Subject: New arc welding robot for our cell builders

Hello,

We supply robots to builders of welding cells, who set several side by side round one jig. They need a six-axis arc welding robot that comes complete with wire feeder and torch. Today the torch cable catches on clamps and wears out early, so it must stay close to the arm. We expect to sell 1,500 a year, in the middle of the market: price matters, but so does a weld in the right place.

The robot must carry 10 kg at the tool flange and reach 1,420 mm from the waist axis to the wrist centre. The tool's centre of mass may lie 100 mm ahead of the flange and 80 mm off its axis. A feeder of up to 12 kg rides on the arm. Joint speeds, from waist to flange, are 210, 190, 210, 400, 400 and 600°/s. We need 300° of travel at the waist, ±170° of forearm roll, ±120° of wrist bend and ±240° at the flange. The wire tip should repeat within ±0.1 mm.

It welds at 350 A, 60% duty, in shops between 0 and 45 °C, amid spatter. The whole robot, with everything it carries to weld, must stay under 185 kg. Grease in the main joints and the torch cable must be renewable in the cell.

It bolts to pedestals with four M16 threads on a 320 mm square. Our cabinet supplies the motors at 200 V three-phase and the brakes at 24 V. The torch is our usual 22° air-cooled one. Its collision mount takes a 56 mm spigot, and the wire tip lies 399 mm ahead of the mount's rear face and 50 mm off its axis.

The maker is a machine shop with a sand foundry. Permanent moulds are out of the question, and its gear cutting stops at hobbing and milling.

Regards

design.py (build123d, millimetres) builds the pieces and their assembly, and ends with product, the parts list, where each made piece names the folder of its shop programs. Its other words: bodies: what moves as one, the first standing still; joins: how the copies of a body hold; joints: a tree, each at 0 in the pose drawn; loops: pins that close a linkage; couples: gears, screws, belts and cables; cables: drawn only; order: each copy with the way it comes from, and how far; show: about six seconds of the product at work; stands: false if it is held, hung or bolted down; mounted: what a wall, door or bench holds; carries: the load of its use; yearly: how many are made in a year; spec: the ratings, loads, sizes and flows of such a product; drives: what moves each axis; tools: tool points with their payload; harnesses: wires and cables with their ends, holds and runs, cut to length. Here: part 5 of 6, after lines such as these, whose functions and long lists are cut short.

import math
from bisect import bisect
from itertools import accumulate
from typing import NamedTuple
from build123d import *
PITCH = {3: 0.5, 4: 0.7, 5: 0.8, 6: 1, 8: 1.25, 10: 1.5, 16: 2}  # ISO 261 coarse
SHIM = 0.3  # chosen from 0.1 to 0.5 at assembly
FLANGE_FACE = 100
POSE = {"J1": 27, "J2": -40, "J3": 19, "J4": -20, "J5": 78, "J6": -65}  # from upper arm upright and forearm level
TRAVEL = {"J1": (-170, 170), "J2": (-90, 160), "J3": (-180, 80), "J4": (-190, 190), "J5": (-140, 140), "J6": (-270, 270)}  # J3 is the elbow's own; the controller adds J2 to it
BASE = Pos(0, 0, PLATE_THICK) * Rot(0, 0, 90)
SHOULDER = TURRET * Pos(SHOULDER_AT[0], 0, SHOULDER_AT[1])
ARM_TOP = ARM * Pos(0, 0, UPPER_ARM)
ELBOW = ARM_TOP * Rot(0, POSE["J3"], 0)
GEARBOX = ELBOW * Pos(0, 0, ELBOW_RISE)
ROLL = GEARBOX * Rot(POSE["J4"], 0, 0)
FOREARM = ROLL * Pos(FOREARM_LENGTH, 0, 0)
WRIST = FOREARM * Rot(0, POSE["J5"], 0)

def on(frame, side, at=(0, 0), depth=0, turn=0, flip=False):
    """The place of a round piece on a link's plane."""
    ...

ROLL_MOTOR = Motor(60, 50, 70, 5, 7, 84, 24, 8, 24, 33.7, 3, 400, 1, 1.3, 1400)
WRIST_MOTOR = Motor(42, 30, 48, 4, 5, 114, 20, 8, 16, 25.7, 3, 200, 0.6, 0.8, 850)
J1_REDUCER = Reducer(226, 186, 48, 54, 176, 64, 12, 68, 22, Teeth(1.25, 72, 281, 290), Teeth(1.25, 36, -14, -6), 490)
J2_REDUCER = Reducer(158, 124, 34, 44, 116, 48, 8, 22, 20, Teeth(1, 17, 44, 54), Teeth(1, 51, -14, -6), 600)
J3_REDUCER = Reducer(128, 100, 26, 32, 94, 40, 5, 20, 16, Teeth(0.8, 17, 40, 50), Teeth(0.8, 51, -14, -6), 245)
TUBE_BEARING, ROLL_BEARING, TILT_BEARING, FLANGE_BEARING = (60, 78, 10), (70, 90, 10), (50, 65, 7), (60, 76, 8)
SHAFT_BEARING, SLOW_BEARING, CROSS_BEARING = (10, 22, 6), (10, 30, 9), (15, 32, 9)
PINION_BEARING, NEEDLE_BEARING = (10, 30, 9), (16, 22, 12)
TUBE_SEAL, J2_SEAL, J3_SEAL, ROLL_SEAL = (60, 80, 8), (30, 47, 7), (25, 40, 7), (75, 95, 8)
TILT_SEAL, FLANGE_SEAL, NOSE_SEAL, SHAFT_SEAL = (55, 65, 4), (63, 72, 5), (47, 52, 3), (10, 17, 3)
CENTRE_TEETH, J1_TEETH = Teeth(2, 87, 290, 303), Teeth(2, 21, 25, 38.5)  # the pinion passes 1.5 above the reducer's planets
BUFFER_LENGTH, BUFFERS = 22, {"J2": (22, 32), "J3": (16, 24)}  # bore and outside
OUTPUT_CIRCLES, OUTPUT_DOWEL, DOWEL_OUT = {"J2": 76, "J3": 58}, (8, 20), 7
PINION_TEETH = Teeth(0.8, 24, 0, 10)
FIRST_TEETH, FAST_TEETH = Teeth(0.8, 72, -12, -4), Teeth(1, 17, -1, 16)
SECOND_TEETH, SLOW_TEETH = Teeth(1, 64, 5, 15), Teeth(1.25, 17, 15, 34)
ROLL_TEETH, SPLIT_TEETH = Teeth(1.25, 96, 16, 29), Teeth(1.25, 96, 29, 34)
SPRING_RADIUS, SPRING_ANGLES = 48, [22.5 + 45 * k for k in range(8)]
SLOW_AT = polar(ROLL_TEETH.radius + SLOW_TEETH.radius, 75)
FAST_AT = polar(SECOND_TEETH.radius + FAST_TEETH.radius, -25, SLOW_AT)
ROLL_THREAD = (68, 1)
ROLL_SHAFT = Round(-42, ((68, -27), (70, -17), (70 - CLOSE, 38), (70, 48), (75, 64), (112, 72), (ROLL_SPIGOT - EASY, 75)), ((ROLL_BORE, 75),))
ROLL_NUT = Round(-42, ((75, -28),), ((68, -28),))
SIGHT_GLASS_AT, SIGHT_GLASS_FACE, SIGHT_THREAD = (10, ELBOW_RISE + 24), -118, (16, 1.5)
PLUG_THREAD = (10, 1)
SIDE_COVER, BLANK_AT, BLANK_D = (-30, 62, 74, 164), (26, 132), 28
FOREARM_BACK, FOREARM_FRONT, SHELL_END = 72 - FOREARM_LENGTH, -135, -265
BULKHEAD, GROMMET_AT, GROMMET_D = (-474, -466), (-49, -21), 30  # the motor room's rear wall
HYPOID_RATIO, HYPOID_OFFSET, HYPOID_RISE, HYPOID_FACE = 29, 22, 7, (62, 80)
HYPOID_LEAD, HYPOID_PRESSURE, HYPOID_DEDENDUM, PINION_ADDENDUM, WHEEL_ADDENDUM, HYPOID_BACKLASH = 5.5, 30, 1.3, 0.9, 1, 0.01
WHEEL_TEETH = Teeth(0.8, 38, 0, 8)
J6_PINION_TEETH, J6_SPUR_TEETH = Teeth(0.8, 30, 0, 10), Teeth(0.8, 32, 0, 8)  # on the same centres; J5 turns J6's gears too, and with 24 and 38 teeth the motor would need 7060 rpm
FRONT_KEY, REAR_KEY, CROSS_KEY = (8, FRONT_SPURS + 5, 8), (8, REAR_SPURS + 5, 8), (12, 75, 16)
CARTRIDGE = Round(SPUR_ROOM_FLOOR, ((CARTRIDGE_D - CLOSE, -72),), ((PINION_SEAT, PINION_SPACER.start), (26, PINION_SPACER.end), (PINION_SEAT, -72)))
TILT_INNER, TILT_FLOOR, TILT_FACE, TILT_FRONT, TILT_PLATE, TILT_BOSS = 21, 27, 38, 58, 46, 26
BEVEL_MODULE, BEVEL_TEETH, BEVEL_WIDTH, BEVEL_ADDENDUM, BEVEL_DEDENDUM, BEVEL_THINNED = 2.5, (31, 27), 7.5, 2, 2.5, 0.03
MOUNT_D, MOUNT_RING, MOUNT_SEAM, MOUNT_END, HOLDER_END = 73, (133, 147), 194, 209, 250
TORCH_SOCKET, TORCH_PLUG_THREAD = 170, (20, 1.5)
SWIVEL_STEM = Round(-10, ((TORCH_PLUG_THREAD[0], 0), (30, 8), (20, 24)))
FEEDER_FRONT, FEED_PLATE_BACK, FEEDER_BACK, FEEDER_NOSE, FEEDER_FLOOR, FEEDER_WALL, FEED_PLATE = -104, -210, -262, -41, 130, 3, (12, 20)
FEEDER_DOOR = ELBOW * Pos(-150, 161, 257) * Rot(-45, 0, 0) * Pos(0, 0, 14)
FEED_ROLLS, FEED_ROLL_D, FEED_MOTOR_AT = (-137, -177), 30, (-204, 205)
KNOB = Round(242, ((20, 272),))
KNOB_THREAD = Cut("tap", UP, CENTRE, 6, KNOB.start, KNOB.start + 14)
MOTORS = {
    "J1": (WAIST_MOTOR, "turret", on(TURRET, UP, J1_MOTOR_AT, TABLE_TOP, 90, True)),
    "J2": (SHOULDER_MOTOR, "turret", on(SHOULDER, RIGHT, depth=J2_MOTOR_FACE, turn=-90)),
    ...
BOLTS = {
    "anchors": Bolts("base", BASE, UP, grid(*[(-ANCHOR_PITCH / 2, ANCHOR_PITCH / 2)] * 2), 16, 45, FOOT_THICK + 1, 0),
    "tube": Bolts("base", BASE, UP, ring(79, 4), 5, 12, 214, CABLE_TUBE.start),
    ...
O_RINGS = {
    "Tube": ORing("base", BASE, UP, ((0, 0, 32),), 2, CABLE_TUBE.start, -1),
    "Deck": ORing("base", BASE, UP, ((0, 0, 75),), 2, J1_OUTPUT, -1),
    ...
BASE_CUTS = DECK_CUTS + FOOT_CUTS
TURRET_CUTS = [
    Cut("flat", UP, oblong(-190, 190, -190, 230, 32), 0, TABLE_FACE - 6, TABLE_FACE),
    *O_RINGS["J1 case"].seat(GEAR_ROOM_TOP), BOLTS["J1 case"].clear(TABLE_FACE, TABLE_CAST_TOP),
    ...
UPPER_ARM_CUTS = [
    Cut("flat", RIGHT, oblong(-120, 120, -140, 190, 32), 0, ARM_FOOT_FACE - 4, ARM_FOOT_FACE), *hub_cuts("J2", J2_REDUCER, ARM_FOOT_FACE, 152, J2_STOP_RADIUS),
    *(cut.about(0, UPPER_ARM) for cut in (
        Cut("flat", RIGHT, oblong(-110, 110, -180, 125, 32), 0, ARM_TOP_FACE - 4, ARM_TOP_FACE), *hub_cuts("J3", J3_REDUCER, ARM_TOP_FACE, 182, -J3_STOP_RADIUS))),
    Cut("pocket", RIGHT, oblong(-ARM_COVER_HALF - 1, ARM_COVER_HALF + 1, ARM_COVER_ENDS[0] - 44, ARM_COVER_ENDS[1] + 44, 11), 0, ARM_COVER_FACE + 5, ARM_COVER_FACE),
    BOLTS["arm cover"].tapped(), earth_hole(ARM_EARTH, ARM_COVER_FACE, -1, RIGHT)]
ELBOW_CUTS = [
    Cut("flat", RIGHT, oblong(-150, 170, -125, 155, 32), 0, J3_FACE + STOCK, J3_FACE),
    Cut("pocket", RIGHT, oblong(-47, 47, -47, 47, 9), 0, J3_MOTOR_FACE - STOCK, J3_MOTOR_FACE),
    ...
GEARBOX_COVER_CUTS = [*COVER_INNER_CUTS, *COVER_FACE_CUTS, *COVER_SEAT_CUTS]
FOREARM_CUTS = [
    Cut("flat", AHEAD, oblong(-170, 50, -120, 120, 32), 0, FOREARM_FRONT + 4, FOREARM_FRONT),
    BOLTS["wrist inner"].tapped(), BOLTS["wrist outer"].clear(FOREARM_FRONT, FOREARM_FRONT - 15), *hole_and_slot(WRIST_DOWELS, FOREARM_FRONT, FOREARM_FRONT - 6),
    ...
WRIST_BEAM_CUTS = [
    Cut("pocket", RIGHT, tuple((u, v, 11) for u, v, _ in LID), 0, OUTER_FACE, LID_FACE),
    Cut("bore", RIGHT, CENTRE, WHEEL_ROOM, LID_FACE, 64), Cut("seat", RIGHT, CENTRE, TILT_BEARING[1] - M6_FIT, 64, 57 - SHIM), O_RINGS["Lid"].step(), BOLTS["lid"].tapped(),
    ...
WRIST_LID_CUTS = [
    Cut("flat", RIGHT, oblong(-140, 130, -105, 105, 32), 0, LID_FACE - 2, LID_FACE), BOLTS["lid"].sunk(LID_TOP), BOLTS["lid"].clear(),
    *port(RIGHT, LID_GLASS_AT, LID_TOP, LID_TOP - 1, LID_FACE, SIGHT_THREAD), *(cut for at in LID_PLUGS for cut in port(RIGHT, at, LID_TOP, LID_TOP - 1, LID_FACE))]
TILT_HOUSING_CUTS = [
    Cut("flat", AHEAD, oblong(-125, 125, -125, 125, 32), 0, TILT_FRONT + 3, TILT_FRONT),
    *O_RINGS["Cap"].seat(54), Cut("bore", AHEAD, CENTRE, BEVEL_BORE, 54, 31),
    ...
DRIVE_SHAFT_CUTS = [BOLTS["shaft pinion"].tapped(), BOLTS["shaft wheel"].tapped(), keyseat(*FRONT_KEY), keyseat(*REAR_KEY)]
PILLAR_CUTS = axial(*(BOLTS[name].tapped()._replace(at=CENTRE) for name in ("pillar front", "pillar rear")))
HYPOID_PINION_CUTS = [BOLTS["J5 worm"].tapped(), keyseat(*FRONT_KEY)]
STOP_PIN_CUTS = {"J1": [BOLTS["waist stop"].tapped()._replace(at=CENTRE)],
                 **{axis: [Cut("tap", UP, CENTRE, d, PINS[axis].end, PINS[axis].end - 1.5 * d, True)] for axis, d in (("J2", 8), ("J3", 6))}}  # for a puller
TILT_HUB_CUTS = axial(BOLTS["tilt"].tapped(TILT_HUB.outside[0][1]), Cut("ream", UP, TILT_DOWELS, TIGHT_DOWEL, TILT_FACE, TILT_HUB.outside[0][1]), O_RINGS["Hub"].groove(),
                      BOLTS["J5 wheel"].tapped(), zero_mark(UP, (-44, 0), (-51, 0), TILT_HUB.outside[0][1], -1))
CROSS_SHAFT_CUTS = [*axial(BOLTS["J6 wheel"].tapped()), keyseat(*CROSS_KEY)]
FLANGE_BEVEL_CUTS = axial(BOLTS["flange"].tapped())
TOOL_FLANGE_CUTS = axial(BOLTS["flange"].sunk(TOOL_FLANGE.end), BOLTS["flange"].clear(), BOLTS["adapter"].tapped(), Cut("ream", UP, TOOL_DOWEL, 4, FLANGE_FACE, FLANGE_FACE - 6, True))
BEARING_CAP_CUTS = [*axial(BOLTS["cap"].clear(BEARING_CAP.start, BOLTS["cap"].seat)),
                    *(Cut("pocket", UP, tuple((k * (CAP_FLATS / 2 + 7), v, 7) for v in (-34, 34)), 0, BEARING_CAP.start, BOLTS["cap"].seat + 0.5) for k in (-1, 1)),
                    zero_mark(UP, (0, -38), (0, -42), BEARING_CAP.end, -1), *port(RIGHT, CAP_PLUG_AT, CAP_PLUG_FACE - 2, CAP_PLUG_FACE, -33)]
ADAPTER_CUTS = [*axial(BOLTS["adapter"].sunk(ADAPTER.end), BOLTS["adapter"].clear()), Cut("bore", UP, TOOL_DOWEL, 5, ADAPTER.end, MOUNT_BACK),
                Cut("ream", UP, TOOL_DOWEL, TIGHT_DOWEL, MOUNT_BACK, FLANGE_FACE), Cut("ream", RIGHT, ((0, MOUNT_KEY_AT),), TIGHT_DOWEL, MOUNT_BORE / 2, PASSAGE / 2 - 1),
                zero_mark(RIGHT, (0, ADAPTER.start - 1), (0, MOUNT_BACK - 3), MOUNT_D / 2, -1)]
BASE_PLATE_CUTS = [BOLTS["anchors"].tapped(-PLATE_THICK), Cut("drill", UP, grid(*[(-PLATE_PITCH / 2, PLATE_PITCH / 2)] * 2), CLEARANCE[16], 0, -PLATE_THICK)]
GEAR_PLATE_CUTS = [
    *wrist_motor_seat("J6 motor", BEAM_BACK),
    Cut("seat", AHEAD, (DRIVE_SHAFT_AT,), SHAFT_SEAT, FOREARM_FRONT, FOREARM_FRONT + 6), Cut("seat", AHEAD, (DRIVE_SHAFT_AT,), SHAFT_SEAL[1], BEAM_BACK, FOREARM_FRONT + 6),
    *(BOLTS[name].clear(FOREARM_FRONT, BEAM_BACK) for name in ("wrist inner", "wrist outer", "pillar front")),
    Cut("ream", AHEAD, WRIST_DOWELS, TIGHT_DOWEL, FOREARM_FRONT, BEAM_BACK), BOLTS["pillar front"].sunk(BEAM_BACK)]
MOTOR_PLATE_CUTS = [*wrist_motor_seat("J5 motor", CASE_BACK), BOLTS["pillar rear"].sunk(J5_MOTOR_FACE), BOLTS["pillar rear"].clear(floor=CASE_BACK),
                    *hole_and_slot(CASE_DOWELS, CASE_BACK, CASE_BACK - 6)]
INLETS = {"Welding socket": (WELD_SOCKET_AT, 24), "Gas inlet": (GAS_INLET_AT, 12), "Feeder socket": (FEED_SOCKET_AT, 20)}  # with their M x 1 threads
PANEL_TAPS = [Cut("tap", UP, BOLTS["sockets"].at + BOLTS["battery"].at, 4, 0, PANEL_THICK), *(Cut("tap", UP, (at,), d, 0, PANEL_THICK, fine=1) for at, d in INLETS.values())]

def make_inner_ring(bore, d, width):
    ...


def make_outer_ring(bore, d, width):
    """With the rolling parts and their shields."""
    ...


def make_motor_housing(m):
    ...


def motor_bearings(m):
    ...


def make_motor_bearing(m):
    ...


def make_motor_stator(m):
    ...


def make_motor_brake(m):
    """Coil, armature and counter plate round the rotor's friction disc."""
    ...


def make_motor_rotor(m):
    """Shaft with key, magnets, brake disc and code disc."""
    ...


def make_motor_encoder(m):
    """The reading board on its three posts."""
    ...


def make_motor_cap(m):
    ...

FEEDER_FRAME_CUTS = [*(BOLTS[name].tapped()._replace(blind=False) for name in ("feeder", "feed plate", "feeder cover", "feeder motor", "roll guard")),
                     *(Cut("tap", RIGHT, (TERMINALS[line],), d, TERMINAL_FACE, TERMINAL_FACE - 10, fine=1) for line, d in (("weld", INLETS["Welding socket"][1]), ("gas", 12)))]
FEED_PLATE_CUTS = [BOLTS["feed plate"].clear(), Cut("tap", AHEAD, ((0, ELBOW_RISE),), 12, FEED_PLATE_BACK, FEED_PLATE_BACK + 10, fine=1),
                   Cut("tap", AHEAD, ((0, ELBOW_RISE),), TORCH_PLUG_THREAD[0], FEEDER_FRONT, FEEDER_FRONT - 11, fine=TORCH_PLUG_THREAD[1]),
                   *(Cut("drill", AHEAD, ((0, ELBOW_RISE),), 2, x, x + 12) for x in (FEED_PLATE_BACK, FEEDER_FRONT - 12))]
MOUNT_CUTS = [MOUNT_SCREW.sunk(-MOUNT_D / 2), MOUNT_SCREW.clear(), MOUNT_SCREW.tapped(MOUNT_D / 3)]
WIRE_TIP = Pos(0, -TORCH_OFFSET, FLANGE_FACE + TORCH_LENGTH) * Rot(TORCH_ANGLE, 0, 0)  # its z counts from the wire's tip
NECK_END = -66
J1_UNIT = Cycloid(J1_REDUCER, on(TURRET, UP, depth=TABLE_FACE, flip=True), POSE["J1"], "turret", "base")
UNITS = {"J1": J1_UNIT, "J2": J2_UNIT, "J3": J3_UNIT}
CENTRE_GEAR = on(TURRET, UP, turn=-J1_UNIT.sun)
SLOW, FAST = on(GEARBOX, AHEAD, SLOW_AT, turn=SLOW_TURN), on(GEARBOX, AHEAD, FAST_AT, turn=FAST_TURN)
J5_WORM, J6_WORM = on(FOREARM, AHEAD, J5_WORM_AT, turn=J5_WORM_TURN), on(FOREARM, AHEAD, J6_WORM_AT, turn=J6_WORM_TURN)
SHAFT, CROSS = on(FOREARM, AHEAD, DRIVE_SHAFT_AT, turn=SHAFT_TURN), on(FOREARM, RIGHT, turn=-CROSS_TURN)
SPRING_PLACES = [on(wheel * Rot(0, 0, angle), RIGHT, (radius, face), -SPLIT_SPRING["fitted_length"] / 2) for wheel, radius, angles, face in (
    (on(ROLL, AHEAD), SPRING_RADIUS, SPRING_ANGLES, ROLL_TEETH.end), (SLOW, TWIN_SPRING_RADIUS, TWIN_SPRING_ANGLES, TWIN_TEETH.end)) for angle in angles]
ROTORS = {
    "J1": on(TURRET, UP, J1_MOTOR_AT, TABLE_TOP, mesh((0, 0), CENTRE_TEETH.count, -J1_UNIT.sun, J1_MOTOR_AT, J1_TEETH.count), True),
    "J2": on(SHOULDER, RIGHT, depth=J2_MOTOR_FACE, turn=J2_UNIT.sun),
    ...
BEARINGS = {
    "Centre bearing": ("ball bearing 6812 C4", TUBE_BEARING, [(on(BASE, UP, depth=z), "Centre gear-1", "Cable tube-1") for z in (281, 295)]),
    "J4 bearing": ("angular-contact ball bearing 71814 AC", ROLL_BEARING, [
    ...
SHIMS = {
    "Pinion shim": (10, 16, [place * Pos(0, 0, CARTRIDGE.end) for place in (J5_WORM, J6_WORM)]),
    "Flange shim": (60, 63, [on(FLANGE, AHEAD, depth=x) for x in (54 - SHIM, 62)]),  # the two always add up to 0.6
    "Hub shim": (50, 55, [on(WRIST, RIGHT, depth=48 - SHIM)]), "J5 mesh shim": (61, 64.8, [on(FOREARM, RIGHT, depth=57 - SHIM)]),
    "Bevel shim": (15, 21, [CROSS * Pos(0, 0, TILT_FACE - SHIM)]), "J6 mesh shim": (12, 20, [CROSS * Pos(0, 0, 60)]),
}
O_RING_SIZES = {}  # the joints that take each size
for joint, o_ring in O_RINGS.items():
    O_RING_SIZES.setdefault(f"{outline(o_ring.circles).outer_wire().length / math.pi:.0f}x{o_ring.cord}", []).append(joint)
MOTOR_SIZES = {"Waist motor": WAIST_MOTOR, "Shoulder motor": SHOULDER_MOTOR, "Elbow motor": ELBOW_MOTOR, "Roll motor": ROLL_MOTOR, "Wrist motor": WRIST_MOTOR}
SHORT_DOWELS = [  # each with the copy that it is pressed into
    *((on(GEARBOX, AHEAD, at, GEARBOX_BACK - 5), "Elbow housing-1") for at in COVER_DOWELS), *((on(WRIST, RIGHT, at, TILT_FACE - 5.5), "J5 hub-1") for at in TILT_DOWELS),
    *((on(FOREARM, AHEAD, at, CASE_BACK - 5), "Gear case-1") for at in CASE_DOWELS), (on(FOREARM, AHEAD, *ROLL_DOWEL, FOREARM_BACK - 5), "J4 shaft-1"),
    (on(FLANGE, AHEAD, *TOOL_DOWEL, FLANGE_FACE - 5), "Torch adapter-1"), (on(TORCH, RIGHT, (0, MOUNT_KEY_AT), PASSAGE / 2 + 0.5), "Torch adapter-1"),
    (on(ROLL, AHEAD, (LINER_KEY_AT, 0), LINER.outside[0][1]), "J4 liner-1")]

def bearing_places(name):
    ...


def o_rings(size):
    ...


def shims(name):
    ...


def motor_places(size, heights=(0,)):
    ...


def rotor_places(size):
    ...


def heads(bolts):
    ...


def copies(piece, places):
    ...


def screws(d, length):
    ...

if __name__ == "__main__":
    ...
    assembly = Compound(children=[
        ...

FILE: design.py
        *copies(make_motor_encoder(ROLL_MOTOR), motor_places(ROLL_MOTOR)),  # Roll motor encoder
        *copies(make_motor_cap(ROLL_MOTOR), motor_places(ROLL_MOTOR)),  # Roll motor cap
        *copies(make_motor_bearing(ROLL_MOTOR), motor_places(ROLL_MOTOR, motor_bearings(ROLL_MOTOR))),  # Roll motor bearing
        *copies(make_motor_rotor(ROLL_MOTOR), rotor_places(ROLL_MOTOR)),  # Roll motor rotor
        *copies(make_motor_housing(WRIST_MOTOR), motor_places(WRIST_MOTOR)),  # Wrist motor housing
        *copies(make_motor_stator(WRIST_MOTOR), motor_places(WRIST_MOTOR)),  # Wrist motor stator
        *copies(make_motor_brake(WRIST_MOTOR), motor_places(WRIST_MOTOR)),  # Wrist motor brake
        *copies(make_motor_encoder(WRIST_MOTOR), motor_places(WRIST_MOTOR)),  # Wrist motor encoder
        *copies(make_motor_cap(WRIST_MOTOR), motor_places(WRIST_MOTOR)),  # Wrist motor cap
        *copies(make_motor_bearing(WRIST_MOTOR), motor_places(WRIST_MOTOR, motor_bearings(WRIST_MOTOR))),  # Wrist motor bearing
        *copies(make_motor_rotor(WRIST_MOTOR), rotor_places(WRIST_MOTOR)),  # Wrist motor rotor
        *copies(make_outer_ring(*TUBE_BEARING), bearing_places("Centre bearing")),  # Centre bearing outer ring
        *copies(make_inner_ring(*TUBE_BEARING), bearing_places("Centre bearing")),  # Centre bearing inner ring
        *copies(make_outer_ring(*ROLL_BEARING), bearing_places("J4 bearing")),  # J4 bearing outer ring
        *copies(make_inner_ring(*ROLL_BEARING), bearing_places("J4 bearing")),  # J4 bearing inner ring
        *copies(make_outer_ring(*SLOW_BEARING), bearing_places("Slow bearing")),  # Slow bearing outer ring
        *copies(make_inner_ring(*SLOW_BEARING), bearing_places("Slow bearing")),  # Slow bearing inner ring
        *copies(make_outer_ring(*SHAFT_BEARING), bearing_places("Shaft bearing")),  # Shaft bearing outer ring
        *copies(make_inner_ring(*SHAFT_BEARING), bearing_places("Shaft bearing")),  # Shaft bearing inner ring
        *copies(make_outer_ring(*PINION_BEARING), bearing_places("Pinion bearing")),  # Pinion bearing outer ring
        *copies(make_inner_ring(*PINION_BEARING), bearing_places("Pinion bearing")),  # Pinion bearing inner ring
        *copies(make_outer_ring(*TILT_BEARING), bearing_places("J5 bearing")),  # J5 bearing outer ring
        *copies(make_inner_ring(*TILT_BEARING), bearing_places("J5 bearing")),  # J5 bearing inner ring
        *copies(make_outer_ring(*CROSS_BEARING), bearing_places("Cross bearing")),  # Cross bearing outer ring
        *copies(make_inner_ring(*CROSS_BEARING), bearing_places("Cross bearing")),  # Cross bearing inner ring
        *copies(make_outer_ring(*FLANGE_BEARING), bearing_places("J6 bearing")),  # J6 bearing outer ring
        *copies(make_inner_ring(*FLANGE_BEARING), bearing_places("J6 bearing")),  # J6 bearing inner ring
        *shims("Pinion shim"),  # Pinion shim
        *shims("Flange shim"),  # Flange shim
        *shims("Hub shim"),  # Hub shim
        *shims("J5 mesh shim"),  # J5 mesh shim
        *shims("Bevel shim"),  # Bevel shim
        *shims("J6 mesh shim"),  # J6 mesh shim
        *o_rings("64x2"),  # O-ring 64x2
        *o_rings("150x2"),  # O-ring 150x2
        *o_rings("186x2"),  # O-ring 186x2
        *o_rings("110x2"),  # O-ring 110x2
        *o_rings("124x2"),  # O-ring 124x2
        *o_rings("100x2"),  # O-ring 100x2
        *o_rings("162x2"),  # O-ring 162x2
        *o_rings("50x1.5"),  # O-ring 50x1.5
        *o_rings("30x1.5"),  # O-ring 30x1.5
        *o_rings("73x1.5"),  # O-ring 73x1.5
        *o_rings("84x1"),  # O-ring 84x1
        *o_rings("83x1.5"),  # O-ring 83x1.5
        *o_rings("60x1"),  # O-ring 60x1
        *o_rings("50x1"),  # O-ring 50x1
        *o_rings("48x1"),  # O-ring 48x1
        *o_rings("76x1.5"),  # O-ring 76x1.5
        *o_rings("57x1.5"),  # O-ring 57x1.5
        *screws(3, 6),  # Screw M3x6
        *screws(3, 8),  # Screw M3x8
        *screws(3, 10),  # Screw M3x10
        *screws(3, 30),  # Screw M3x30
        *screws(4, 8),  # Screw M4x8
        *screws(4, 10),  # Screw M4x10
        *screws(4, 12),  # Screw M4x12
        *screws(4, 16),  # Screw M4x16
        *screws(4, 20),  # Screw M4x20
        *screws(5, 10),  # Screw M5x10
        *screws(5, 12),  # Screw M5x12
        *screws(5, 16),  # Screw M5x16
        *screws(5, 20),  # Screw M5x20
        *screws(5, 35),  # Screw M5x35
        *screws(5, 40),  # Screw M5x40
        *screws(6, 12),  # Screw M6x12
        *screws(6, 16),  # Screw M6x16
        *screws(6, 20),  # Screw M6x20
        *screws(6, 25),  # Screw M6x25
        *screws(6, 30),  # Screw M6x30
        *screws(6, 40),  # Screw M6x40
        *screws(8, 16),  # Screw M8x16
        *screws(8, 20),  # Screw M8x20
        *screws(8, 25),  # Screw M8x25
        *screws(8, 35),  # Screw M8x35
        *screws(8, 40),  # Screw M8x40
        *screws(8, 60),  # Screw M8x60
        *screws(10, 40),  # Screw M10x40
        *screws(10, 65),  # Screw M10x65
        *screws(16, 45),  # Screw M16x45
    ])


# ================================================================ product
def point(place, at=(0, 0, 0)):
    return [round(v, 4) for v in (place * Pos(*at)).position]


def way(place, along=(0, 0, 1)):
    return [round(v, 7) for v in ((place * Pos(*along)).position - place.position).normalized()]


def named(piece, *numbers):
    return [f"{piece}-{n}" for n in numbers]


def thread(d, start, end, male=False, pitch=None, at=(0, 0), place=Location()):
    return {"male": male, "d": d, "pitch": pitch or PITCH[d], "from": point(place, (*at, start)), "to": point(place, (*at, end))}


def tapped(cuts):
    return [thread(c.d, c.top, c.floor, pitch=c.pitch, at=p, place=c.side.location) for c in cuts if c.kind == "tap" for p in c.at]


def made(folder, material, finish, cuts=(), threads=()):
    return {"folder": folder, "material": material, "finish": finish, "threads": tapped(cuts) + list(threads)}


def bought(name, material, finish, grams, threads=()):
    return {"bought": name, "material": material, "finish": finish, "grams": round(grams, 1), "threads": list(threads)}


def ring_grams(bore, d, width, density):
    return math.pi / 4 * (d * d - bore * bore) * width * density / 1000


def lip_seal(size):
    return bought("rotary shaft seal {} x {} x {}, {}, nbr".format(*size, "type A" if size[2] >= 7 else "thin section"), "rubber NBR", "black rubber", ring_grams(*size, 2.2))


SCREWS = {}  # the copies of each set
for fastening, set_of in BOLTS.items():
    screw_name = f"Screw M{set_of.d}x{set_of.length}"
    taken = sum(copy.startswith(screw_name + "-") for group in SCREWS.values() for copy in group)
    SCREWS[fastening] = named(screw_name, *range(taken + 1, taken + 1 + len(set_of.at)))

YELLOW, RED, BLACK, STEEL = "#f4cd0c paint", "#c8141e plastic", "black paint", "ground steel"
A356, GEAR_STEEL, C45, ALLOY, SHEET, AL6061 = "aluminium A356", "case-hardening steel 16MnCr5", "steel C45", "alloy steel 42CrMo4", "steel DC01", "aluminium 6061-T6"
S235, S355, SPRING, POM, FOAM = "mild steel S235", "structural steel S355", "spring steel", "acetal (POM)", "foam"
SWIVEL = "insulated rotary power connector for through-arm torch cables, endless, for 500 A, gas, liner and two switch contacts"
FEEDER, MOUNT = "four-roll robot wire feeder 42 V with gas valve", "through-arm torch mount 500 A with collision switches"
HAN = "heavy-duty connector size 16 B, bulkhead housing with two levers and a leading earth contact, crimp insert with "
POWER_HAN, ENCODER_HAN = HAN + "6 contacts of 40 A for 1.5 to 6 mm2 and 36 of 10 A for 0.14 to 2.5 mm2", HAN + "72 gold-plated contacts of 10 A for 0.14 to 0.37 mm2"
MOTOR_PARTS = {"housing": ("aluminium", BLACK, 0.24), "stator": ("copper", "copper", 0.38), "rotor": ("steel", STEEL, 0.2), "brake": ("steel", "zinc steel", 0.14),
               "bearing": ("bearing steel", STEEL, 0.008), "encoder": ("FR4", "green plastic", 0.004), "cap": ("PA6-GF30", RED, 0.02)}  # with their shares of the mass
REDUCER_PARTS = {"case": ("steel", BLACK, (6000, 2200, 1140)), "carrier": ("steel", "blackened steel", (4800, 2160, 1030)), "crank": ("steel", STEEL, (190, 185, 115)),
                 "disc": ("steel", STEEL, (1360, 450, 160)), "bearing": ("bearing steel", STEEL, (140, 90, 70)), "seal": ("rubber NBR", "black rubber", (14, 9, 7))}  # with grams

PIECES = {
    "Base": made("base", "cast iron", "#45474a paint", BASE_CUTS),
    # The A356 castings are solution-treated and aged to T6 before they are machined.
    "Turret": made("turret", A356, YELLOW, TURRET_CUTS),
    "Upper arm": made("upper_arm", A356, YELLOW, UPPER_ARM_CUTS),
    "Elbow housing": made("elbow_housing", A356, YELLOW, ELBOW_CUTS),
    "Gearbox cover": made("gearbox_cover", A356, YELLOW, GEARBOX_COVER_CUTS),
    "Forearm": made("forearm", A356, YELLOW, FOREARM_CUTS),
    "Wrist beam": made("wrist_beam", A356, YELLOW, WRIST_BEAM_CUTS),
    "Wrist lid": made("wrist_lid", A356, YELLOW, WRIST_LID_CUTS),
    "Tilting housing": made("tilt_housing", A356, YELLOW, TILT_HOUSING_CUTS),
    "Cable tube": made("cable_tube", C45, STEEL),
    "Cable bush": made("cable_bush", POM, "black plastic"),
    "Bush keeper": made("bush_keeper", SHEET, "blackened steel"),
    "Centre gear": made("centre_gear", GEAR_STEEL, STEEL),
    "Centre wheel": made("centre_wheel", GEAR_STEEL, STEEL),
    "J1 pinion": made("j1_pinion", GEAR_STEEL, STEEL),
    "J2 pinion": made("j2_pinion", GEAR_STEEL, STEEL),
    "J3 pinion": made("j3_pinion", GEAR_STEEL, STEEL),
    "J4 fast shaft": made("fast_shaft", GEAR_STEEL, STEEL),
    "J4 first wheel": made("first_wheel", GEAR_STEEL, STEEL),
    "J4 slow shaft": made("slow_shaft", GEAR_STEEL, STEEL),
    "J4 second wheel": made("second_wheel", GEAR_STEEL, STEEL),
    "J4 second split wheel": made("twin_wheel", GEAR_STEEL, STEEL),
    "J4 output wheel": made("roll_wheel", GEAR_STEEL, STEEL),
    "J4 split wheel": made("split_wheel", GEAR_STEEL, STEEL),
    "J4 spring": made("split_spring", SPRING, "steel"),
    "J4 shaft": made("roll_shaft", C45, STEEL, threads=[thread(ROLL_THREAD[0], ROLL_SHAFT.start, ROLL_NUT.end, True, ROLL_THREAD[1])]),
    "J4 liner": made("roll_liner", POM, "black plastic"),
    "J4 spacer": made("roll_spacer", C45, "blackened steel"),
    "J4 nut": made("roll_nut", ALLOY, "blackened steel", threads=[thread(ROLL_THREAD[0], ROLL_NUT.start, ROLL_NUT.end, False, ROLL_THREAD[1])]),
    "Wrist pinion": made("wrist_pinion", GEAR_STEEL, STEEL),
    "Wrist wheel": made("wrist_wheel", GEAR_STEEL, STEEL),
    "J6 pinion": made("j6_pinion", GEAR_STEEL, STEEL),
    "J6 spur wheel": made("j6_spur_wheel", GEAR_STEEL, STEEL),
    "Drive shaft": made("drive_shaft", ALLOY, STEEL, DRIVE_SHAFT_CUTS),
    "Pillar": made("pillar", C45, "blackened steel", PILLAR_CUTS),
    "Hypoid pinion": made("hypoid_pinion", GEAR_STEEL, STEEL, HYPOID_PINION_CUTS),
    "Cartridge": made("cartridge", C45, "blackened steel"),
    "Pinion spacer": made("pinion_spacer", C45, STEEL),
    "Cross spacer": made("cross_spacer", C45, STEEL),
    "J5 spacer": made("tilt_spacer", C45, STEEL),
    "J5 hub": made("tilt_hub", ALLOY, YELLOW, TILT_HUB_CUTS),
    "J5 hypoid wheel": made("j5_wheel", GEAR_STEEL, STEEL),
    "J6 hypoid wheel": made("j6_wheel", GEAR_STEEL, STEEL),
    "Cross shaft": made("cross_shaft", GEAR_STEEL, STEEL, CROSS_SHAFT_CUTS),
    "Flange bevel": made("flange_bevel", GEAR_STEEL, STEEL, FLANGE_BEVEL_CUTS),
    "Wrist pipe": made("wrist_pipe", AL6061, "black anodised aluminium"),
    "Tool flange": made("tool_flange", ALLOY, "blackened steel", TOOL_FLANGE_CUTS),
    "Bearing cap": made("bearing_cap", C45, "blackened steel", BEARING_CAP_CUTS),
    "Torch adapter": made("torch_adapter", AL6061, "aluminium", ADAPTER_CUTS),
    "Stop pin": made("stop_pin", S355, "blackened steel", STOP_PIN_CUTS["J2"]),
    "Elbow stop": made("elbow_stop", S355, "blackened steel", STOP_PIN_CUTS["J3"]),
    "Base plate": made("base_plate", S235, "#8e918f paint", BASE_PLATE_CUTS),
    "Gear plate": made("gear_plate", AL6061, YELLOW, GEAR_PLATE_CUTS),
    "Gear case": made("gear_case", AL6061, "aluminium"),
    "Motor plate": made("motor_plate", AL6061, "aluminium", MOTOR_PLATE_CUTS),
    "Stop block": made("stop_block", C45, "blackened steel"),
    "Waist stop": made("waist_stop", S355, "blackened steel", STOP_PIN_CUTS["J1"]),
    "Waist dog": made("waist_dog", ALLOY, "blackened steel"),
    "Connector plate": made("connector_plate", S235, "#3a3c3f paint", PANEL_TAPS),
    "Cable hood": made("cable_hood", SHEET, YELLOW),
    "Cable stay": made("cable_stay", S355, YELLOW),
    "Base stay": made("base_stay", S355, YELLOW),
    "Arm cover": made("arm_cover", S355, YELLOW),
    "Motor guard": made("motor_guard", S355, YELLOW),
    "Feeder bracket": made("feeder_bracket", S235, BLACK),
    "Outer cover": made("outer_cover", SHEET, YELLOW),
    "Inner cover": made("inner_cover", SHEET, YELLOW),
    "Side cover": made("side_cover", SHEET, YELLOW),
    "Outer gasket": made("outer_gasket", FOAM, "black rubber"),
    "Inner gasket": made("inner_gasket", FOAM, "black rubber"),
    "J2 clamp ring": made("j2_clamp_ring", C45, "blackened steel"),
    "J3 clamp ring": made("j3_clamp_ring", C45, "blackened steel"),
    "Cartridge clamp": made("cartridge_clamp", S355, "blackened steel"),
    "Thrust washer": made("thrust_washer", SPRING, "steel"),
    "Cross washer": made("cross_washer", SPRING, "steel"),
    **{f"{name} {part}": bought(f"AC servo motor {m.flange} flange, 200 V {m.watts} W, {m.torque} N m, 5000 rpm at most, 24 V brake of {m.brake} N m, shaft seal, absolute encoder", material, finish, share * m.grams,
                                [thread(m.end_screw, m.reach, m.reach - 2.5 * m.end_screw)] * (part == "rotor"))
       for name, m in MOTOR_SIZES.items() for part, (material, finish, share) in MOTOR_PARTS.items()},
    **{f"{axis} reducer {part}": bought(f"cycloidal reducer {unit.g.d} mm, {unit.g.pins} pins, {unit.g.torque} N m, grease ways through the output flange", material, finish, grams[n])
       for n, (axis, unit) in enumerate(UNITS.items()) for part, (material, finish, grams) in REDUCER_PARTS.items()},
    **{f"{name} {part} ring": bought("{}, {} x {} x {}".format(kind, *size), "bearing steel", STEEL, ring_grams(*size, density))
       for name, (kind, size, _) in BEARINGS.items() for part, density in (("inner", 2), ("outer", 3.4))},
    **{name: bought(f"shim ring {bore} x {d} x {SHIM}", "steel", "steel", ring_grams(bore, d, SHIM, 7.85)) for name, (bore, d, _) in SHIMS.items()},
    **{f"O-ring {size}": {"bought": f"ORING {size}"} if len(O_RINGS[joints[0]].circles) == 1 else bought(f"O-ring {size}, laid to its groove's shape", "rubber NBR", "black rubber", 1)
       for size, joints in O_RING_SIZES.items()},
    **{f"Sealing ring M{d}": bought(f"flat sealing ring DIN 7603 {d} x {d + 4} x 1, copper, for M{d}", "copper", "copper", 0.4) for d in (5, 6)},
    "Tube seal": lip_seal(TUBE_SEAL), "J2 input seal": lip_seal(J2_SEAL), "J3 input seal": lip_seal(J3_SEAL), "J4 seal": lip_seal(ROLL_SEAL),
    "J5 seal": lip_seal(TILT_SEAL), "J6 rear seal": lip_seal(NOSE_SEAL), "J6 front seal": lip_seal(FLANGE_SEAL), "Drive shaft seal": lip_seal(SHAFT_SEAL),
    **{f"Screw M{b.d}x{b.length}": {"bought": f"ISO4762 M{b.d}x{b.length}", "finish": "blackened steel"} for b in BOLTS.values()},
    "Anchor washer": {"bought": "ISO7089 M16"},
    "Short dowel": {"bought": "ISO2338 4x10"},
    "Long dowel": {"bought": "ISO2338 4x20"},
    "Output dowel": bought("diamond locating pin {} m6 x {}, hardened".format(*OUTPUT_DOWEL), "steel", STEEL, 7),
    "Needle bearing": bought("drawn-cup needle roller bearing HK 1612, 16 x 22 x 12", "bearing steel", STEEL, 12),
    "Small snap ring": bought("shaft snap ring 24 x 1.3, groove 23", "spring steel", "blackened steel", 1.1) | {"flexible": True},
    "Snap ring": bought("shaft snap ring 80 x 1.5, groove 78.4", "spring steel", "blackened steel", 8) | {"flexible": True},
    **{name: bought("polyurethane buffer sleeve {} x {} x {}, 92 Shore A".format(*size, BUFFER_LENGTH), "rubber", "black rubber", ring_grams(*size, BUFFER_LENGTH, 1.2))
       for name, size in (("Buffer", BUFFERS["J2"]), ("Elbow buffer", BUFFERS["J3"]))},
    "Cable grommet": bought(f"split sealing grommet for four cables and a {GROMMET_D} mm hole, IP67", "rubber NBR", "black rubber", 10),
    "Blanking cap": bought(f"blanking cap for a {BLANK_D} mm hole", "rubber EPDM", "black rubber", 14),
    "J4 key": bought("round-ended feather key 6 x 6 x 16 to DIN 6885", "steel", STEEL, 4),
    "Cross key": bought("round-ended feather key 4 x 4 x 16 to DIN 6885", "steel", STEEL, 2),
    "Wrist key": bought("round-ended feather key 2 x 2 x 8 to DIN 6885", "steel", STEEL, 0.3),
    "Pinion washer": bought("penny washer M6, 25 x 2, zinc steel", "steel", "zinc steel", 7),
    "End washer": bought("penny washer M3, 12 x 0.8, zinc steel", "steel", "zinc steel", 0.7),
    "Circlip": bought("shaft circlip DIN 471 60 x 2, groove 57 x 2.15", "spring steel", "blackened steel", 14) | {"flexible": True},
    "Oil plug": bought("screw plug DIN908 M10x1 with seal, steel, hexagon socket 5", "steel", "blackened steel", 7, [thread(PLUG_THREAD[0], 0, -8, True, PLUG_THREAD[1])]),
    "Sight glass": bought("oil sight glass M16x1.5", "PC", "#5a4630 plastic", 5, [thread(SIGHT_THREAD[0], 0, -7, True, SIGHT_THREAD[1])]),
    "Earth stud": bought("earth stud M6 with lock washer and nut", "brass", "brass", 10, [thread(6, 0, -9, True)]),
    "Eye bolt": bought("eye bolt DIN 580 M10", "steel", "zinc steel", 100, [thread(10, 0, -17, True)]),
    "Panel socket": bought(POWER_HAN, "aluminium", "grey paint", 120),
    "Plug hood": bought(POWER_HAN, "aluminium", "#2a2a2c paint", 180),
    "Encoder socket": bought(ENCODER_HAN, "aluminium", "grey paint", 120),
    "Encoder hood": bought(ENCODER_HAN, "aluminium", "#2a2a2c paint", 180),
    **{name: bought(what, "brass", finish, grams, [thread(INLETS[name][1], 0, -8, True, 1)]) for name, what, finish, grams in (
        ("Welding socket", "welding panel socket 70 to 95 mm2 400 A, insulated, M24x1", "black plastic", 110),
        ("Gas inlet", "bulkhead hose fitting 6 mm, M12x1", "brass", 25), ("Feeder socket", "circular panel socket M17 8-pin, M20x1", "nickel", 45))},
    "Battery box": bought("encoder battery box 6 V with four AA cells, 0.5 A fuse and a 12-way socket", "ABS", "black plastic", 150),
    "Feeder frame": bought(FEEDER, "PA6-GF30", "black plastic", 1300, tapped(FEEDER_FRAME_CUTS)),
    "Feeder motor": bought(FEEDER, "steel", BLACK, 2600),
    "Pressure knob": bought(FEEDER, "PA6-GF30", "black plastic", 16, tapped([KNOB_THREAD])),
    "Roll guard": bought(FEEDER, "PC", "clear", 70),
    "Feed plate": bought(FEEDER, "aluminium", "aluminium", 718, tapped(FEED_PLATE_CUTS) + [thread(KNOB_THREAD.d, KNOB.start, KNOB_THREAD.floor - 2, True, at=(x, 0)) for x in FEED_ROLLS]),
    "Feeder cover": bought(FEEDER, "PC", "#b3141f plastic", 240, [thread(3, 0, -FEEDER_WALL, at=p, place=ELBOW.inverse() * FEEDER_DOOR) for p in BOLTS["feeder window"].at]),
    "Feeder window": bought(FEEDER, "PC", "#6d7072 plastic", 22),
    "Feeder fitting": bought("insulating push-in coupling M12x1, for the wire's conduit or the gas hose", "acetal (POM)", "black plastic", 6, [thread(12, 0, -8, True, 1)]),
    "Welding plug": bought("welding cable plug 70 to 95 mm2 400 A to EN 60974-12: 13 mm bayonet pin, screw clamp and rubber sleeve", "brass", "black rubber", 130),
    "Swivel stem": bought(SWIVEL, "brass", "brass", 125, [thread(TORCH_PLUG_THREAD[0], 0, SWIVEL_STEM.start, True, TORCH_PLUG_THREAD[1])]),
    "Swivel head": bought(SWIVEL, "brass", "black plastic", 150),
    "Torch mount": bought(MOUNT, "aluminium", BLACK, 430, tapped(MOUNT_CUTS)),
    "Torch insulator": bought(MOUNT, "PA6-GF30", "black plastic", 35),
    "Torch nose": bought(MOUNT, "PA6-GF30", "black plastic", 25),
    "Torch lock ring": bought(MOUNT, "aluminium", "#a01818 paint", 20),
    "Torch holder": bought(MOUNT, "aluminium", "aluminium", 820, [
        thread(32, HOLDER_END + 13, HOLDER_END + 28, True, 1.5), thread(TORCH_PLUG_THREAD[0], TORCH_SOCKET, TORCH_SOCKET + 11, False, TORCH_PLUG_THREAD[1])]),
    "Torch neck": bought("torch neck 22 degrees, air-cooled, with union nut", "stainless steel", "chrome", 520, [
        thread(32, HOLDER_END + 13, HOLDER_END + 29, False, 1.5), thread(22, -80, NECK_END, True, 1.5, place=WIRE_TIP), thread(10, NECK_END, NECK_END - 10, False, 1, place=WIRE_TIP)]),
    "Gas diffuser": bought("gas diffuser M10x1 for M6 tips", "brass", "brass", 30, [thread(10, NECK_END, NECK_END - 8, True, 1), thread(6, -44, -54)]),
    "Contact tip": bought("contact tip M6 for 1.2 mm wire", "copper", "copper", 13, [thread(6, -44, -52, True)]),
    "Gas nozzle": bought("gas nozzle 16 mm, M22x1.5", "copper", "nickel", 90, [thread(22, -80, NECK_END, False, 1.5)]),
}
PIECES["J1 reducer case"]["threads"] = [thread(8, 0, 20, at=(u, -v)) for u, v in BOLTS["J1 case"].at]
for axis in "J2", "J3":
    set_of, face = BOLTS[f"{axis} output"], UNITS[axis].g.length
    PIECES[f"{axis} reducer carrier"]["threads"] = [thread(set_of.d, face, face - 1.7 * set_of.d, at=p) for p in set_of.at]

MOTOR_COPY = {"J1": ("Waist motor", 1), "J2": ("Shoulder motor", 1), "J3": ("Elbow motor", 1), "J4": ("Roll motor", 1), "J5": ("Wrist motor", 1), "J6": ("Wrist motor", 2)}
PINIONS = {"J1": ["J1 pinion-1", "Pinion washer-1"], "J2": ["J2 pinion-1", "Sealing ring M6-1"], "J3": ["J3 pinion-1", "Sealing ring M5-1"],
           **{f"J{n + 3}": [f"Wrist pinion-{n}", f"End washer-{n}"] for n in (1, 2)}, "J6": ["J6 pinion-1", "End washer-3"]}


def motor(axis, part):
    return "{0} {2}-{1}".format(*MOTOR_COPY[axis], part)


def motor_fixed(axis):
    name, n = MOTOR_COPY[axis]
    return [motor(axis, part) for part in ("housing", "stator", "brake", "encoder", "cap")] + named(f"{name} bearing", 2 * n - 1, 2 * n)


def reducer_fixed(axis):
    return [f"{axis} reducer {part}" for part in ("case-1", "bearing-1", "bearing-2", "seal-1")]


FEEDER_COPIES = ["Feeder frame-1", "Feeder motor-1", "Roll guard-1", "Feed plate-1", *named("Pressure knob", 1, 2), "Feeder cover-1", "Feeder window-1"]
OUTPUT_PINS = named("Output dowel", 1, 2, 3, 4)
MOUNT_COPIES = ["Torch mount-1", "Torch lock ring-1", "Torch insulator-1", "Torch holder-1", "Torch nose-1"]
SPLIT_SPRINGS, TWIN_SPRINGS = named("J4 spring", *range(1, len(SPRING_ANGLES) + 1)), named("J4 spring", *range(len(SPRING_ANGLES) + 1, len(SPRING_PLACES) + 1))

BODIES = {
    "base": ["Base-1", "Cable tube-1"],
    "turret": ["Turret-1", "Tube seal-1", "J2 input seal-1", "Cable hood-1", "Eye bolt-1", *named("Cable stay", 1, 4), *named("Stop pin", 1, 2), "Waist dog-1", *named("Oil plug", 1, 2, 6, 7), "Earth stud-2",
               "Cable bush-2", *named("Buffer", 1, 2)],
    "upper arm": ["Upper arm-1", "Arm cover-1", *named("Stop block", 1, 2), "J2 clamp ring-1", "J3 clamp ring-1", *OUTPUT_PINS, "Earth stud-4", *named("Oil plug", 12, 13)],
    "elbow": ["Elbow housing-1", "Gearbox cover-1", "J3 input seal-1", "Motor guard-1", "Feeder bracket-1", "Sight glass-1", *FEEDER_COPIES, *named("J4 seal", 1, 2),
              *named("Feeder fitting", 1, 2), "Welding socket-2", "Welding plug-1", "Swivel stem-1", "Side cover-1", "Blanking cap-1",
              *named("Cable stay", 2, 3), *named("Elbow stop", 1, 2), *named("Elbow buffer", 1, 2), *named("Oil plug", 3, 4, 8, 9), "Earth stud-3"],
    "forearm": ["Forearm-1", "J4 shaft-1", "J4 key-1", "J4 output wheel-1", "J4 spacer-1", "J4 nut-1", "Outer cover-1", "Inner cover-1", "Gear plate-1", "Gear case-1",
                "Motor plate-1", "Wrist beam-1", "Wrist lid-1", "Cartridge clamp-1", "J5 seal-1", "Sight glass-2", *named("Oil plug", 5, 14, 15), "Drive shaft seal-1", "J5 mesh shim-1",
                "J4 split wheel-1", *SPLIT_SPRINGS, "Snap ring-1", "Outer gasket-1", "Inner gasket-1", "Cable grommet-1", *named("Needle bearing", 1, 2), "J4 liner-1", "Swivel head-1",
                *named("Pillar", 1, 2, 3), *named("Cartridge", 1, 2), *named("Long dowel", 1, 2), *named("Sealing ring M5", 2, 3, 4)],
    "wrist": ["Tilting housing-1", "J5 hub-1", "Hub shim-1", "J5 spacer-1", "J5 hypoid wheel-1", "Bearing cap-1", "J6 rear seal-1", "J6 front seal-1", "Oil plug-10", "Wrist pipe-1", "Swivel head-2"],
    "flange": ["Tool flange-1", "Flange bevel-1", *named("Flange shim", 1, 2), "Torch adapter-1", *MOUNT_COPIES, "Swivel stem-2", "Torch neck-1", "Gas diffuser-1", "Contact tip-1", "Gas nozzle-1"],
    "centre gear": ["Centre gear-1", "Centre wheel-1"],
    "slow shaft": ["J4 slow shaft-1", "J4 second wheel-1", "J4 second split wheel-1", *TWIN_SPRINGS, "Small snap ring-1"],
    "fast shaft": ["J4 fast shaft-1", "J4 first wheel-1"],
    "drive shaft": ["Drive shaft-1", "Wrist pinion-3", "Wrist wheel-2", *named("Wrist key", 3, 4), *named("End washer", 4, 5)],
    **{f"J{n + 4} worm": [f"Hypoid pinion-{n}", wheel, f"Wrist key-{n}", f"Thrust washer-{n}", f"Pinion shim-{n}", f"Pinion spacer-{n}"]
       for n, wheel in ((1, "Wrist wheel-1"), (2, "J6 spur wheel-1"))},
    "cross shaft": ["Cross shaft-1", "Cross spacer-1", "Cross key-1", "Cross washer-1", "Bevel shim-1", "J6 mesh shim-1"],
    "J6 wheel": ["J6 hypoid wheel-1"],
    **{f"{axis} rotor": [motor(axis, "rotor"), *PINIONS[axis]] for axis in MOTORS},
    **{f"{axis} {part} {n}": [f"{axis} reducer {part}-{n}"] for axis in UNITS for part in ("crank", "disc") for n in (1, 2)},
}
PRESSED = [
    ("Centre wheel-1", "Centre gear-1"), ("J4 first wheel-1", "J4 fast shaft-1"), ("J4 second wheel-1", "J4 slow shaft-1"),
    ("Tube seal-1", "Turret-1"), ("J2 input seal-1", "Turret-1"), ("J3 input seal-1", "Elbow housing-1"), ("J4 seal-1", "Elbow housing-1"), ("J4 seal-2", "Gearbox cover-1"),
    ("J5 seal-1", "Wrist beam-1"), ("J6 rear seal-1", "Tilting housing-1"), ("J6 front seal-1", "Bearing cap-1"), ("J4 liner-1", "Forearm-1"), ("Wrist pipe-1", "Tilting housing-1"),
    *((f"Long dowel-{n}", "Gear plate-1") for n in (1, 2)), *((pin, "Upper arm-1") for pin in OUTPUT_PINS), *((f"Needle bearing-{n}", "Wrist beam-1") for n in (1, 2)),
    *(pair for n in (1, 2) for pair in ((f"Stop pin-{n}", "Turret-1"), (f"Buffer-{n}", f"Stop pin-{n}"), (f"Elbow stop-{n}", "Elbow housing-1"), (f"Elbow buffer-{n}", f"Elbow stop-{n}"))),
    ("Cable bush-1", "Base-1"), ("Cable bush-2", "Turret-1"), ("Cable grommet-1", "Forearm-1"), ("Blanking cap-1", "Side cover-1"), ("Welding plug-1", "Welding socket-2")]
for n, (_, seat) in enumerate(SHORT_DOWELS, 1):
    next(group for group in BODIES.values() if seat in group).append(f"Short dowel-{n}")
    PRESSED.append((f"Short dowel-{n}", seat))
for axis, (_, link, _) in MOTORS.items():
    BODIES[link] += motor_fixed(axis)
for axis, unit in UNITS.items():
    BODIES[unit.case_body] += reducer_fixed(axis)
    BODIES[unit.carrier_body].append(f"{axis} reducer carrier-1")
for fastening, set_of in BOLTS.items():
    BODIES[set_of.body] += SCREWS[fastening]
O_RING_COPY = {joint: f"O-ring {size}-{n}" for size, joints in O_RING_SIZES.items() for n, joint in enumerate(joints, 1)}
for joint, o_ring in O_RINGS.items():
    BODIES[o_ring.body].append(O_RING_COPY[joint])
CLAMPED_RINGS = {"J4 bearing": ("inner",), "J5 bearing": ("inner",), "Cross bearing": ("inner",), "J6 bearing": ("inner", "outer")}
SLIDING_RINGS = ("Slow bearing outer ring-1", *named("Shaft bearing outer ring", 1, 2, 3, 5))  # of the J4 countershafts, and the drive shaft's rear one; the others are pressed
for bearing, (_, _, fitted) in BEARINGS.items():
    for n, (_, *seats) in enumerate(fitted, 1):
        for part, seat in zip(("outer", "inner"), seats):
            next(group for group in BODIES.values() if seat in group).append(f"{bearing} {part} ring-{n}")
            if part not in CLAMPED_RINGS.get(bearing, ()) and f"{bearing} {part} ring-{n}" not in SLIDING_RINGS:
                PRESSED.append((f"{bearing} {part} ring-{n}", seat))


def hinge(name, carrier, place, along=(0, 0, 1)):
    """A gear shaft's joint, named after its body."""
    return {"name": name, "type": "hinge", "on": carrier, "moves": name, "at": point(place), "axis": way(place, along)}


def main_axis(name, carrier, moves, place, along):
    others_braked = {"after": {axis: 0 for axis in POSE if axis != name}} if name in ("J5", "J6") else {}
    return hinge(name, carrier, place, along) | {"moves": moves, "range": [end - POSE[name] for end in TRAVEL[name]], **others_braked}


def geared(follows, drive, ratio, *between, **more):
    return {"follows": follows, "drive": drive, "ratio": ratio, "between": between, **more}


X, Y, Z, BACK, OUT, DOWN = (1, 0, 0), (0, 1, 0), (0, 0, 1), (-1, 0, 0), (0, -1, 0), (0, 0, -1)
JOINTS = [
    main_axis("J1", "base", "turret", J1_UNIT.case, DOWN), main_axis("J2", "turret", "upper arm", SHOULDER, Y), main_axis("J3", "upper arm", "elbow", ARM_TOP, Y),
    main_axis("J4", "elbow", "forearm", GEARBOX, X), main_axis("J5", "forearm", "wrist", FOREARM, Y), main_axis("J6", "wrist", "flange", WRIST * Pos(FLANGE_FACE, 0, 0), X),
    hinge("centre gear", "base", CENTRE_GEAR * Pos(0, 0, CENTRE_TEETH.start)), hinge("slow shaft", "elbow", SLOW), hinge("fast shaft", "elbow", FAST),
    hinge("drive shaft", "forearm", SHAFT * Pos(0, 0, FOREARM_FRONT)), hinge("J5 worm", "forearm", J5_WORM * Pos(0, 0, CARTRIDGE.end)),
    hinge("J6 worm", "forearm", J6_WORM * Pos(0, 0, CARTRIDGE.end)), hinge("cross shaft", "wrist", CROSS * Pos(0, 0, TILT_FACE), DOWN),
    hinge("J6 wheel", "forearm", CROSS * Pos(0, 0, CROSS_KEY[1]), DOWN),
    *(hinge(f"{axis} rotor", link, ROTORS[axis]) for axis, (_, link, _) in MOTORS.items()),
    *(hinge(f"{axis} crank {n + 1}", unit.carrier_body, unit.cranks[n]) for axis, unit in UNITS.items() for n in (0, 1)),
    *(hinge(f"{axis} disc {n + 1}", f"{axis} crank {n + 1}", unit.discs[n]) for axis, unit in UNITS.items() for n in (0, 1))]
# The wrist is a differential: the key makes the J6 wheel turn in the forearm as far as J5 and the cross shaft together.
LOOPS = [{"between": ["J6 wheel", "cross shaft"], "at": point(CROSS, (CROSS_KEY[0] / 2, 0, CROSS_KEY[1])), "axis": way(CROSS)}]

SPUR_RATIO = WHEEL_TEETH.count / PINION_TEETH.count
COUPLES = [
    # Both cranks carry each cycloid disc, which only orbits; here it is hinged on one of them and turns back as far
    *(geared(f"{axis} disc {n}", axis, sense * UNITS[axis].g.pins, f"{axis} reducer disc-{n}", f"{axis} reducer {output}-1", unit=True)
      for axis, sense, output in (("J1", 1, "case"), ("J2", -1, "carrier"), ("J3", 1, "case")) for n in (1, 2)),
    *(geared(f"{axis} crank {n}", f"{axis} disc {n}", -1, f"{axis} reducer crank-{n}", f"{axis} reducer disc-{n}", unit=True) for axis in UNITS for n in (1, 2)),
    geared("centre gear", "J1 crank 1", J1_REDUCER.planet.count / J1_REDUCER.sun.count, "Centre gear-1", "J1 reducer crank-1"),
    # The three main motors ride on their reducers' cases, so each of their ratios has the joint's own turn in it.
    geared("J1 rotor", "centre gear", CENTRE_TEETH.count / J1_TEETH.count * (1 + J1_REDUCER.sun.count / J1_REDUCER.planet.count / J1_REDUCER.pins), "J1 pinion-1", "Centre wheel-1"),
    *(geared(f"{axis} rotor", f"{axis} crank 1", -g.planet.count / g.sun.count - 1 / g.pins, f"{axis} pinion-1", f"{axis} reducer crank-1")
      for axis, g in (("J2", J2_REDUCER), ("J3", J3_REDUCER))),
    geared("slow shaft", "J4", -ROLL_TEETH.count / SLOW_TEETH.count, "J4 slow shaft-1", "J4 output wheel-1"),
    geared("fast shaft", "slow shaft", -SECOND_TEETH.count / FAST_TEETH.count, "J4 fast shaft-1", "J4 second wheel-1"),
    geared("J4 rotor", "fast shaft", -FIRST_TEETH.count / PINION_TEETH.count, "Wrist pinion-1", "J4 first wheel-1"),
    geared("J5 worm", "J5", HYPOID_RATIO, "Hypoid pinion-1", "J5 hypoid wheel-1"),
    geared("drive shaft", "J5 worm", -SPUR_RATIO, "Wrist pinion-3", "Wrist wheel-1"),
    geared("J5 rotor", "drive shaft", -SPUR_RATIO, "Wrist pinion-2", "Wrist wheel-2"),
    geared("cross shaft", "J6", BEVEL_TEETH[1] / BEVEL_TEETH[0], "Cross shaft-1", "Flange bevel-1"),
    geared("J6 worm", "J6 wheel", -HYPOID_RATIO, "Hypoid pinion-2", "J6 hypoid wheel-1"),
    geared("J6 rotor", "J6 worm", -J6_SPUR_TEETH.count / J6_PINION_TEETH.count, "J6 pinion-1", "J6 spur wheel-1")]

# Rated and peak N m at the joint, and degrees a second. Ratios: 136.7, 145, 121, 63.8, 72.7 and 26.9
# With 70% for a hypoid set and 98% for each other mesh, the 0.6 N m motors give J5 29 and J6 10.8 N m without end.
RATINGS = {"J1": (490, 1225, 210), "J2": (580, 1450, 190), "J3": (230, 580, 210), "J4": (55, 120, 400), "J5": (24, 42, 400), "J6": (10.8, 20, 600)}
DRIVES = [{"joint": axis, "by": [motor(axis, "stator"), motor(axis, "rotor")], "rated": rated, "peak": peak, "speed": speed, "brake": True} | ({"with": "J5"} if axis == "J6" else {})
          for axis, (rated, peak, speed) in RATINGS.items()]


# ---------------------------------------------------------------- order of assembly
def put(what, place, along, travel=60, **more):
    return {"put": [what] if isinstance(what, str) else what, "from": way(place, along), "travel": travel, **more}


def screw_in(*fastenings, beyond=12):
    return [put(SCREWS[name], heads(BOLTS[name])[0], Z, BOLTS[name].length + beyond) for name in fastenings]


def aside(name, first, *steps):
    return {"group": name, "steps": [{"put": [first] if isinstance(first, str) else first}, *steps]}


def rings(bearing, *numbers):
    return named(f"{bearing} outer ring", *numbers) + named(f"{bearing} inner ring", *numbers)


def lay(joint):
    seal = O_RINGS[joint]
    return put(O_RING_COPY[joint], on(seal.frame, seal.side), (0, 0, -seal.down), 30)


def fit_motor(axis):
    size, _, place = MOTORS[axis]
    return [aside(f"{axis} motor", [*motor_fixed(axis), motor(axis, "rotor")], *(put(copy, place, Z) for copy in PINIONS[axis]), *screw_in(f"{axis} pinion")),
            *([lay(f"{axis} motor")] if f"{axis} motor" in O_RINGS else []), put(f"@{axis} motor", place, DOWN, 90), *screw_in(f"{axis} motor", beyond=size.body + size.cap if size is WRIST_MOTOR else 12)]


def fit_reducer(axis, along):
    moving = [f"{axis} reducer {part}" for part in ("carrier-1", "crank-1", "crank-2", "disc-1", "disc-2")]
    return put(reducer_fixed(axis) + moving, UNITS[axis].case, along, 90)


def fit_cartridge(n, worm, **screwed):
    return [aside(f"cartridge {n}", f"Cartridge-{n}", put(rings("Pinion bearing", 2 * n - 1), worm, Z), put(f"Pinion spacer-{n}", worm, DOWN), put(rings("Pinion bearing", 2 * n), worm, DOWN),
                  put(f"Pinion shim-{n}", worm, Z), put(f"Hypoid pinion-{n}", worm, Z, 90), put(f"Wrist key-{n}", worm, X, 20)),
            put(f"Needle bearing-{n}", worm, DOWN, 120), put(f"@cartridge {n}", worm, DOWN, 120, **screwed)]


WRIST_GEARS = aside(
    "wrist", "Wrist beam-1", put(rings("J5 bearing", 1), FOREARM, Y), put(["J5 mesh shim-1", "J5 spacer-1"], FOREARM, OUT), put(rings("J5 bearing", 2), FOREARM, OUT), put("J5 seal-1", FOREARM, Y),
    aside("hub", "J5 hub-1", put(rings("Cross bearing", 1), FOREARM, Y), put("Cross spacer-1", FOREARM, OUT), put(rings("Cross bearing", 2), FOREARM, OUT), put(named("Short dowel", 3, 4), FOREARM, Y),
          put("Bevel shim-1", FOREARM, Y), put("Cross shaft-1", FOREARM, Y), put("J6 mesh shim-1", FOREARM, OUT), put("Cross key-1", CROSS, X), put("Hub shim-1", FOREARM, OUT)),
    put("@hub", FOREARM, Y), put("J5 hypoid wheel-1", FOREARM, OUT), *screw_in("J5 wheel"),
    *fit_cartridge(1, J5_WORM, lead=HYPOID_LEAD, at=point(J5_WORM)), *fit_cartridge(2, J6_WORM), put("Cartridge clamp-1", FOREARM, BACK), *screw_in("cartridges"),
    put("J6 hypoid wheel-1", FOREARM, OUT), put("Cross washer-1", FOREARM, OUT), *screw_in("J6 wheel"),
    lay("Lid"), put("Wrist lid-1", FOREARM, OUT), *screw_in("lid"), put(["Sight glass-2", *named("Oil plug", 5, 14, 15)], FOREARM, OUT),
    put(["Wrist wheel-1", "J6 spur wheel-1"], FOREARM, BACK), put(named("Thrust washer", 1, 2), FOREARM, BACK), *screw_in("J5 worm", "J6 worm"),
    aside("wrist motors", "Gear plate-1", put(named("Long dowel", 1, 2), FOREARM, X), put(rings("Shaft bearing", 4), FOREARM, BACK), *fit_motor("J6"),
          put("Drive shaft-1", FOREARM, BACK), put(rings("Shaft bearing", 5), FOREARM, BACK),
          put("Drive shaft seal-1", FOREARM, X), put("Wrist key-4", SHAFT, X, 10), put("Wrist pinion-3", FOREARM, X), put("End washer-4", FOREARM, X), *screw_in("shaft pinion"),
          put(named("Pillar", 1, 2, 3), FOREARM, BACK), put(named("Sealing ring M5", 2, 3, 4), FOREARM, X), *screw_in("pillar front"),
          aside("gear case", "Gear case-1", put(named("Short dowel", 5, 6), FOREARM, BACK)), put("@gear case", FOREARM, BACK),
          {"put": ["Wrist key-3"], "path": [[4 * v for v in way(SHAFT, X)], [40 * v for v in way(FOREARM, BACK)]]},
          put("Wrist wheel-2", FOREARM, BACK), put("End washer-5", FOREARM, BACK), *screw_in("shaft wheel"),
          lay("Gear case"), put("Motor plate-1", FOREARM, BACK), *screw_in("pillar rear"), *fit_motor("J5")),
    lay("Spur room"), put("@wrist motors", FOREARM, BACK))
TILTING_HEAD = aside(
    "tilting head", "Tilting housing-1", *(put(what, WRIST, X, 140) for what in ("Wrist pipe-1", "J6 rear seal-1", "Flange bevel-1", "Flange shim-1", rings("J6 bearing", 1), "Flange shim-2")),
    aside("cap", "Bearing cap-1", put("J6 front seal-1", WRIST, X)), lay("Cap") | {"travel": 110}, put("@cap", WRIST, X, 110), *screw_in("cap"), put("Oil plug-10", WRIST, Z),
    lay("Flange") | {"travel": 110}, put("Tool flange-1", WRIST, X, 110), *screw_in("flange"))
ELBOW_AND_FOREARM = aside(  # the J4 gearbox is closed, preloaded and leak-tested on the bench, with the bare forearm upright
    "elbow", "Elbow housing-1", put("J3 input seal-1", ELBOW, Y), put(named("Elbow stop", 1, 2), ELBOW, OUT), put(named("Elbow buffer", 1, 2), ELBOW, OUT), lay("J3 case"), fit_reducer("J3", Z), *screw_in("J3 case"),
    put(rings("J4 bearing", 1), ELBOW, X), put("J4 seal-1", ELBOW, X),
    put(named("Short dowel", 1, 2), ELBOW, BACK), put("Sight glass-1", ELBOW, Y), put("Oil plug-3", ELBOW, DOWN), put("Oil plug-4", ELBOW, Z), put("Oil plug-8", ELBOW, BACK),
    put("Earth stud-3", ELBOW, Z), put("Cable stay-2", ELBOW, X), *screw_in("front stay"),
    aside("forearm", "Forearm-1", aside("J4 liner", "J4 liner-1", put("Short dowel-10", ROLL, X)), put("@J4 liner", ROLL, BACK),
          aside("J4 shaft", "J4 shaft-1", put("Short dowel-7", ROLL, X)), put("@J4 shaft", ROLL, BACK, 180), *screw_in("forearm")),
    put("@forearm", ELBOW, X, 180), {"put": ["J4 key-1"], "path": [[4 * v for v in way(ROLL, Y)], [140 * v for v in way(ROLL, BACK)]]},
    aside("output wheel", "J4 output wheel-1", put(SPLIT_SPRINGS, ELBOW, X), put("J4 split wheel-1", ELBOW, X), put("Snap ring-1", ELBOW, X)),
    aside("slow shaft", "J4 slow shaft-1", put("J4 second wheel-1", ELBOW, BACK), put(TWIN_SPRINGS, ELBOW, BACK), put("J4 second split wheel-1", ELBOW, BACK), put("Small snap ring-1", ELBOW, BACK),
          put(rings("Slow bearing", 1), ELBOW, X), put(rings("Shaft bearing", 2), ELBOW, BACK)),
    aside("fast shaft", "J4 fast shaft-1", put("J4 first wheel-1", ELBOW, BACK), put(rings("Shaft bearing", 1), ELBOW, X), put(rings("Shaft bearing", 3), ELBOW, BACK)),
    aside("J4 gears", "@output wheel", put("@slow shaft", ELBOW, (0, *SLOW_AT)), put("@fast shaft", ELBOW, (0, FAST_AT[0] - SLOW_AT[0], FAST_AT[1] - SLOW_AT[1]))),
    put("@J4 gears", ELBOW, BACK, 140),  # they go in together, in mesh
    put("J4 spacer-1", ELBOW, BACK, 100), aside("gearbox cover", "Gearbox cover-1", put(rings("J4 bearing", 2), ELBOW, BACK), put("J4 seal-2", ELBOW, BACK), put("Oil plug-9", ELBOW, BACK), lay("J4 cover")),
    put("@gearbox cover", ELBOW, BACK, 90), *screw_in("J4 cover"), put("J4 nut-1", ELBOW, BACK, 90))
PAST_THE_LEDGE = [[38 * v for v in way(ELBOW, OUT)], [150 * v for v in way(ELBOW, Z)]]
ORDER = [
    {"put": ["Base-1"]}, put("Cable bush-1", BASE, DOWN, 220), put("Bush keeper-1", BASE, DOWN, 220), *screw_in("keeper"),
    put("Base stay-1", BASE, DOWN, 220), *screw_in("base stay"), put("Earth stud-1", BASE, DOWN, 220),
    put("Waist stop-1", BASE, Z, 80), *screw_in("waist stop"), put("Oil plug-11", BASE, X),
    lay("Tube"), lay("Deck"), put("Cable tube-1", BASE, Z), *screw_in("tube"), fit_reducer("J1", DOWN) | {"travel": 130}, *screw_in("J1 output"),
    aside("centre gear", "Centre gear-1", put("Centre wheel-1", BASE, Z), put(rings("Centre bearing", 1), BASE, DOWN), put(rings("Centre bearing", 2), BASE, Z)),
    put("@centre gear", BASE, Z), put("Circlip-1", BASE, Z),
